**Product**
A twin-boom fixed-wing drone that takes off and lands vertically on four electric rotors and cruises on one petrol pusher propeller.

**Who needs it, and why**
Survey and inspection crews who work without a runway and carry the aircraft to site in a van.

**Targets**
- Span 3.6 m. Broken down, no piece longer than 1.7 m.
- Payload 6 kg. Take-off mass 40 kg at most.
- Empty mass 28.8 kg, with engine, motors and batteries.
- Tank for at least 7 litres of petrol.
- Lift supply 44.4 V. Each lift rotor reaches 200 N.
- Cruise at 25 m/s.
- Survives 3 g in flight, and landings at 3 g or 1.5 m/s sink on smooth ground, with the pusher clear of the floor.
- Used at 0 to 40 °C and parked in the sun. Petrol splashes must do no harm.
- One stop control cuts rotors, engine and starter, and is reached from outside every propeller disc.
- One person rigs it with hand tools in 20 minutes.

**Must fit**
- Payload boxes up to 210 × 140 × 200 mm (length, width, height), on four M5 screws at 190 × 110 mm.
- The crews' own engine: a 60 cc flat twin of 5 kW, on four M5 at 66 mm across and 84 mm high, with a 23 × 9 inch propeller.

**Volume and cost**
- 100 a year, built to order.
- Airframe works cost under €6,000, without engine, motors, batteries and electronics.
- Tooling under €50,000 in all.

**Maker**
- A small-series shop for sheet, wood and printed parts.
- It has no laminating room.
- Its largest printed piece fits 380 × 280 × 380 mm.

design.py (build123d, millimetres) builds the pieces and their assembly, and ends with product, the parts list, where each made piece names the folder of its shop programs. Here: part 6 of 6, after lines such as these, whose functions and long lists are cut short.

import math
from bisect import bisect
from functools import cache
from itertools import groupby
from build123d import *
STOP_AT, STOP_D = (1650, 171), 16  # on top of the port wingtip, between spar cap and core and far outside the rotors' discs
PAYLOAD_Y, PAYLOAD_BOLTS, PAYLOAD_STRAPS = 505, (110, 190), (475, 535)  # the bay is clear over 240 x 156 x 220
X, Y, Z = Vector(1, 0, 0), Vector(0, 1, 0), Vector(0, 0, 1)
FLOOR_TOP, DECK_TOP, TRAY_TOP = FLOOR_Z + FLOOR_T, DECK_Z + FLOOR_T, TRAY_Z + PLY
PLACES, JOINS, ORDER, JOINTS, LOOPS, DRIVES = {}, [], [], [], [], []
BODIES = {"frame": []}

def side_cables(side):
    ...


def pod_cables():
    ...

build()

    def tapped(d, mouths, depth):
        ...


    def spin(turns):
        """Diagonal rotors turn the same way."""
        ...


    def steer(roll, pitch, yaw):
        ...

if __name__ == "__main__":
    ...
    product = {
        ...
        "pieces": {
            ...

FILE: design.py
            "Elevator pushrod": {"bought": "M3 pushrod with two ball links, for the elevator", "finish": "steel", "grams": 7},
            "Elevator pushrod ball": {"bought": "M3 pushrod with two ball links, for the elevator", "finish": "steel", "grams": 1},
            "Rudder pushrod": {"bought": "M3 pushrod with two ball links, for the rudder", "finish": "steel", "grams": 7},
            "Rudder pushrod ball": {"bought": "M3 pushrod with two ball links, for the rudder", "finish": "steel", "grams": 1},
            "Throttle pushrod": {"bought": "M3 pushrod with two ball links, for the throttle", "finish": "steel", "grams": 7},
            "Throttle pushrod ball": {"bought": "M3 pushrod with two ball links, for the throttle", "finish": "steel", "grams": 1},
            "Latch": {"bought": "stainless draw latch 60 with keeper", "finish": "stainless steel", "grams": 9},
            "Latch keeper": {"bought": "stainless draw latch 60 with keeper", "finish": "stainless steel", "grams": 2},
            "Wing socket": {"bought": "D-sub socket, shell A, 15 contacts of 5 A", "finish": "steel", "grams": 9},
            "Wing plug": {"bought": "D-sub plug, shell A, 15 contacts of 5 A", "finish": "steel", "grams": 9},
            "Fuel tank": {"bought": "fuel tank 8 L with pick-up, filter, vent riser and a dip tube on its filler", "finish": "#e8e6dc plastic", "material": "HDPE", "grams": 340},
            "Flight pack": {"bought": "lithium polymer pack 6S 22.2 V 22 Ah 25C with protection and thermistor", "finish": "dark blue plastic", "grams": 2450},
            "Starter pack": {"bought": "lithium polymer pack 3S 11.1 V 2.2 Ah 60C with protection and thermistor", "finish": "dark blue plastic", "grams": 200},
            "Tank strap": {"bought": "hook and loop strap 20 x 800", "finish": "black fabric", "material": "fabric", "grams": 14, "flexible": True},
            "Pack strap": {"bought": "hook and loop strap 20 x 400", "finish": "black fabric", "material": "fabric", "grams": 7, "flexible": True},
            "Autopilot": {"bought": "autopilot on its carrier board, two inputs of 5 V 3 A, with gyros, accelerometers and barometer", "finish": "orange plastic", "grams": 75},
            "Radio": {"bought": "telemetry and control radio 5 V 1 W with its antenna", "finish": "black paint", "grams": 65},
            "Satellite receiver": {"bought": "satellite receiver 5 V", "finish": "black plastic", "grams": 35},
            "Airspeed sensor": {"bought": "differential pressure sensor 5 V with CAN", "finish": "black plastic", "grams": 6},
            "Regulator": {"bought": "regulator 12S to 6 V 20 A and 5.3 V 3 A, within 2%, with ideal-diode outputs", "finish": "aluminium", "grams": 60},
            "Starter switch": {"bought": "electronic starter switch 12 V 100 A", "finish": "black plastic", "grams": 45},
            "Ignition": {"bought": "twin ignition module 6 V 1 A with Hall sensor and speed output", "finish": "aluminium", "grams": 190},
            "Main socket": {"bought": "keyed locking anti-spark connector, 2 poles, 60 V 200 A, 500 A peak, panel socket", "finish": "red plastic", "grams": 22},
            "Main plug": {"bought": "keyed locking anti-spark connector, 2 poles, 60 V 200 A, 500 A peak, cable plug", "finish": "red plastic", "grams": 22},
            "Starter socket": {"bought": "keyed locking connector, 2 poles, 60 V 120 A, upright panel socket", "finish": "yellow plastic", "grams": 8},
            "Starter plug": {"bought": "keyed locking connector, 2 poles, 60 V 120 A, upright cable plug", "finish": "yellow plastic", "grams": 8},
            "Lift socket": {"bought": "keyed locking connector, 2 poles, 60 V 120 A, panel socket", "finish": "yellow plastic", "grams": 10},
            "Lift plug": {"bought": "keyed locking connector, 2 poles, 60 V 120 A, cable plug", "finish": "yellow plastic", "grams": 10},
            "Signal socket": {"bought": "keyed locking connector, 24 ways of 5 A, panel socket", "finish": "black plastic", "grams": 4},
            "Signal plug": {"bought": "keyed locking connector, 24 ways of 5 A, cable plug", "finish": "black plastic", "grams": 4},
            "Boom socket": {"bought": "keyed flat blind-mate connector, 2 contacts of 120 A and 8 of 5 A, socket with floating contacts", "finish": "black plastic", "grams": 16},
            "Boom plug": {"bought": "keyed flat blind-mate connector, 2 contacts of 120 A and 8 of 5 A, plug", "finish": "black plastic", "grams": 20},
            "Tail socket": {"bought": "keyed locking connector, 3 ways of 5 A, panel socket", "finish": "black plastic", "grams": 2},
            "Tail plug": {"bought": "keyed locking connector, 3 ways of 5 A, cable plug with a side outlet", "finish": "black plastic", "grams": 3},
            "Main fuse": {"bought": "bolt-down fuse 500 A 58 V in its covered holder", "finish": "black plastic", "grams": 55},
            "Branch fuse": {"bought": "MIDI fuse link 150 A 58 V", "finish": "white plastic", "grams": 4},
            "Branch lug": {"bought": "tinned copper cable lug 6 mm2, M5, angled 90 degrees", "finish": "zinc steel", "material": "copper", "grams": 3},
            "Main lug": {"bought": "tinned copper cable lug 16 mm2, M5, angled 90 degrees", "finish": "zinc steel", "material": "copper", "grams": 6},
            "Contactor": {"bought": "solid-state contactor 60 V 200 A, 500 A peak, with precharge and a 6 V control input", "finish": "aluminium", "grams": 130},
            "Power sensor": {"bought": "Hall current and voltage sensor 60 V 500 A", "finish": "black plastic", "grams": 35},
            "Reserve regulator": {"bought": "regulator 3S to 5.5 V 20 A and 4.9 V 3 A, within 2%, with ideal-diode outputs", "finish": "aluminium", "grams": 50},
            "Reserve fuse": {"bought": "blade fuse 15 A 32 V in its covered holder", "finish": "black plastic", "grams": 8},
            "Reserve sensor": {"bought": "current and voltage sensor 18 V 30 A", "finish": "black plastic", "grams": 9},
            "Payload socket": {"bought": "keyed payload socket, 6 V 3 A and serial data", "finish": "black plastic", "grams": 6},
            "Compass": {"bought": "three-axis compass 5 V with CAN", "finish": "black plastic", "grams": 6},
            "Stop button": {"bought": "latching stop button 16, three break contacts 3 A", "finish": "red plastic", "grams": 16, "threads": [{"male": True, "d": STOP_D, "pitch": 1, "from": [0, 0, 0], "to": [0, 0, -12]}]},
            "Button nut": {"bought": "panel nut M16 x 1", "finish": "steel", "grams": 2, "threads": [{"male": False, "d": STOP_D, "pitch": 1, "from": [0, 0, 0], "to": [0, 0, 3]}]},
            "Pitot tube": {"bought": "pitot-static tube on a stub", "finish": "aluminium", "grams": 22},
            "Navigation light port": {"bought": "navigation light, red, 6 V 1 W", "finish": "red plastic", "grams": 5},
            "Navigation light starboard": {"bought": "navigation light, green, 6 V 1 W", "finish": "green plastic", "grams": 5},
            "Board spacer": {"bought": "nylon spacer 6 x 3.2 x 8", "finish": "white plastic", "material": "PA6", "grams": 0.2},
            "Hatch pin": {"bought": "ISO2338 5x12"},
            "Magnet": {"bought": "MAGNET 10x3"},
            "Barrel nut": {"bought": "barrel nut M6, 10 x 12", "finish": "zinc steel", "grams": 5, "threads": tapped(6, [(0, 0, -5)], Z * 10)},
            "Grommet": {"bought": "cable grommet for a 13 hole", "finish": "black plastic", "material": "PA6", "grams": 0.5},
            "Hose grommet": {"bought": "grommet for a 30 hole and a 6 hose, petrol-proof", "finish": "black rubber", "material": "rubber FKM", "grams": 6},
            "Washer M6": {"bought": "ISO7089 M6"},
            "Washer M5": {"bought": "ISO7089 M5"},
            "Spring washer M5": {"bought": "conical spring washer DIN 6796 M5, pressed flat", "finish": "zinc steel", "grams": 0.7},
            "Washer M4": {"bought": "ISO7089 M4"},
            "Blind nut M3x3.8": {"bought": "pronged T-nut M3 x 3.8", "finish": "zinc steel", "grams": 1, "threads": tapped(3, [(0, 0, 1.2)], -Z * 5)},
            "Blind nut M4x5.5": {"bought": "pronged T-nut M4 x 5.5", "finish": "zinc steel", "grams": 2, "threads": tapped(4, [(0, 0, 1.2)], -Z * 6.7)},
            "Blind nut M5x8.8": {"bought": "pronged T-nut M5 x 8.8", "finish": "zinc steel", "grams": 3, "threads": tapped(5, [(0, 0, 1.2)], -Z * 10)},
            "Blind nut M5x3.8": {"bought": "pronged T-nut M5 x 3.8", "finish": "zinc steel", "grams": 3, "threads": tapped(5, [(0, 0, 1.2)], -Z * 5)},
            "Blind nut M6x5.5": {"bought": "pronged T-nut M6 x 5.5", "finish": "zinc steel", "grams": 4, "threads": tapped(6, [(0, 0, 1.2)], -Z * 6.7)},
            "Insert M3x5": {"bought": "INSERT M3x5"},
            "Insert M4x6": {"bought": "INSERT M4x6"},
            "Insert M6x10": {"bought": "INSERT M6x10"},
            "Lock nut M3": {"bought": "ISO10511 M3"},
            "Lock nut M4": {"bought": "ISO10511 M4"},
            "Nut M5": {"bought": "ISO4032 M5"},
            "Hexagon bolt M5x25": {"bought": "ISO4017 M5x25"},
            "Button screw M3x10": {"bought": "ISO7380 M3x10", "finish": "stainless steel"},
            "Button screw M3x16": {"bought": "ISO7380 M3x16", "finish": "stainless steel"},
            "Button screw M3x20": {"bought": "ISO7380 M3x20", "finish": "stainless steel"},
            "Button screw M3x8": {"bought": "ISO7380 M3x8", "finish": "stainless steel"},
            "Button screw M4x20": {"bought": "ISO7380 M4x20", "finish": "blackened steel"},
            "Button screw M4x8": {"bought": "ISO7380 M4x8", "finish": "stainless steel"},
            "Button screw M5x45": {"bought": "ISO7380 M5x45", "finish": "blackened steel"},
            "Button screw M6x25": {"bought": "ISO7380 M6x25", "finish": "stainless steel"},
            "Cap screw M4x20": {"bought": "ISO4762 M4x20", "finish": "blackened steel"},
            "Cap screw M4x40": {"bought": "ISO4762 M4x40", "finish": "stainless steel"},
            "Cap screw M4x50": {"bought": "ISO4762 M4x50", "finish": "stainless steel"},
            "Cap screw M5x35": {"bought": "ISO4762 M5x35", "finish": "stainless steel"},
            "Cap screw M6x20": {"bought": "ISO4762 M6x20", "finish": "stainless steel"},

            "Cap screw M6x50": {"bought": "ISO4762 M6x50", "finish": "stainless steel"},
            "Countersunk screw M3x12": {"bought": "ISO10642 M3x12", "finish": "blackened steel"},
            "Tapping screw 2.2x16": {"bought": "TAPPING 2.2x16", "finish": "stainless steel"},
            "Tapping screw 2.2x19": {"bought": "TAPPING 2.2x19", "finish": "stainless steel"},
            "Tapping screw 2.2x6.5": {"bought": "TAPPING 2.2x6.5", "finish": "stainless steel"},
            "Tapping screw 2.2x9.5": {"bought": "TAPPING 2.2x9.5", "finish": "stainless steel"},
            "Tapping screw 2.9x13": {"bought": "TAPPING 2.9x13", "finish": "stainless steel"},
            "Tapping screw 2.9x19": {"bought": "TAPPING 2.9x19", "finish": "stainless steel"},
            "Tapping screw 2.9x9.5": {"bought": "TAPPING 2.9x9.5", "finish": "stainless steel"},
        },
        # The joins name no thread-locker, which goes on every motor, propeller, engine, gear and ball link screw without a lock nut
        "bodies": BODIES, "joins": JOINS, "joints": JOINTS, "loops": LOOPS, "drives": DRIVES, "order": ORDER,
        "balances": True,
        "tools": [{"on": "Bay floor-1", "at": [0, PAYLOAD_Y, FLOOR_TOP], "payload_kg": 6}],
        "carries": [{"on": ["Bay floor-1"], "newtons": 60}],
        # Lift rail, 44.4 V, 150 A in hover and 440 A peak: two flight packs in series, 6 AWG leads, main plug, power sensor, 500 A fuse, contactor, bus bars.
        #   Each 180 A controller has a 150 A fuse and a 10 AWG pair, which parts at the wing's front web and at the pylon's end; three phase leads go on to its motor.
        #   The controllers lie inside the booms' roots. Each loses about 15 W in hover, which warms it by 12 K in a climb of 90 s with no air at all.
        #   The wing's plugs are put in and freed from the hatch, with the wing bolted down; no lift lead enters the tank's bay.
        # Servo rail, 6 V 20 A: the regulator, fed ahead of the main fuse. The reserve regulator, fed by the starter pack, is set 0.5 V lower, so its
        #   diode blocks until the rail sags; then it carries the rail alone. The reserve sensor tells the autopilot that pack's voltage and current.
        #   The board fuses each servo at 5 A, each light at 1 A and the payload at 3 A. Leads part at the wing's web, the pylons, the D-subs and the fin tops.
        # Logic rail, 5.3 V 3 A and 4.9 V in reserve: one input of the autopilot from each regulator. It feeds radio, satellite receiver, both power sensors
        #   and, over CAN, the compass and the airspeed sensor in the port panel. A signal lead reaches each controller.
        # Contactor's hold, 6 V 0.05 A: from the rail through a 1 A fuse of its own and the stop button's first contact.
        # Ignition, 6 V 1 A: from the rail through a 2 A fuse of its own, the button's second contact and a transistor that the autopilot holds on; its speed
        #   signal goes back to the autopilot. A short here stops the engine and leaves the lift rotors their supply.
        # Starter, 11.1 V 100 A: starter pack, 100 A fuse, starter plug, starter switch, 10 AWG pair. Its signal passes the button's third contact.
        # Stop: the button cuts rotors, engine and starter. Its leads part at the wing's web and at the port D-sub; an open contact there cuts the same three.
        #   Until the port panel is on, its open leads keep all three off. It is pressed before
        #   that panel goes on, and stays pressed until the propellers are fitted and the hatch is shut. Pulling the main and the
        #   starter plug cuts everything.
        # Fuel: pick-up hose to the carburettor. The tank is filled and emptied through the self-closing valve in the pod's side and a dip tube to its floor.
        #   The vent runs over the tank to its front, so that one of its ends is above the fuel at any pitch, and down through the belly.
        #   The tank's bay is drained. Its skins and keel strip are PET, which petrol doesn't attack; its plywood is sealed with epoxy
        # A lead of several cores is one cable; hose clips, ties, lugs on the boxed units, sealant in the grommets and the packs' own plugs aren't drawn
        # Leads and hoses are pulled in before each skin closes and have no steps in the order
        "cables": side_cables(1) + side_cables(-1) + pod_cables(),
        "show": [{"move": spin(4), "seconds": 1.6, "steady": True},
                 {"move": {**spin(8), "pusher": 1440, "throttle": 36}, "seconds": 1.6, "steady": True},
                 {"move": {"pusher": 2880, **steer(20, 24, 28)}, "seconds": 1.2, "steady": True},
                 {"move": {"pusher": 4320, **steer(-20, -19, -28)}, "seconds": 1.2, "steady": True},
                 {"move": {**spin(11), "pusher": 5040, "throttle": 0, **steer(0, 0, 0)}, "seconds": 1.2, "steady": True}],
        "spec": {"size": [3600, None, None], "volts": 44.4, "grams": 28800,
                 "loads": [{"on": f"Motor seat-{k}", "newtons": 200, "way": [0, 0, 1]} for k in (1, 2)]},  # a lift rotor's peak thrust
    }
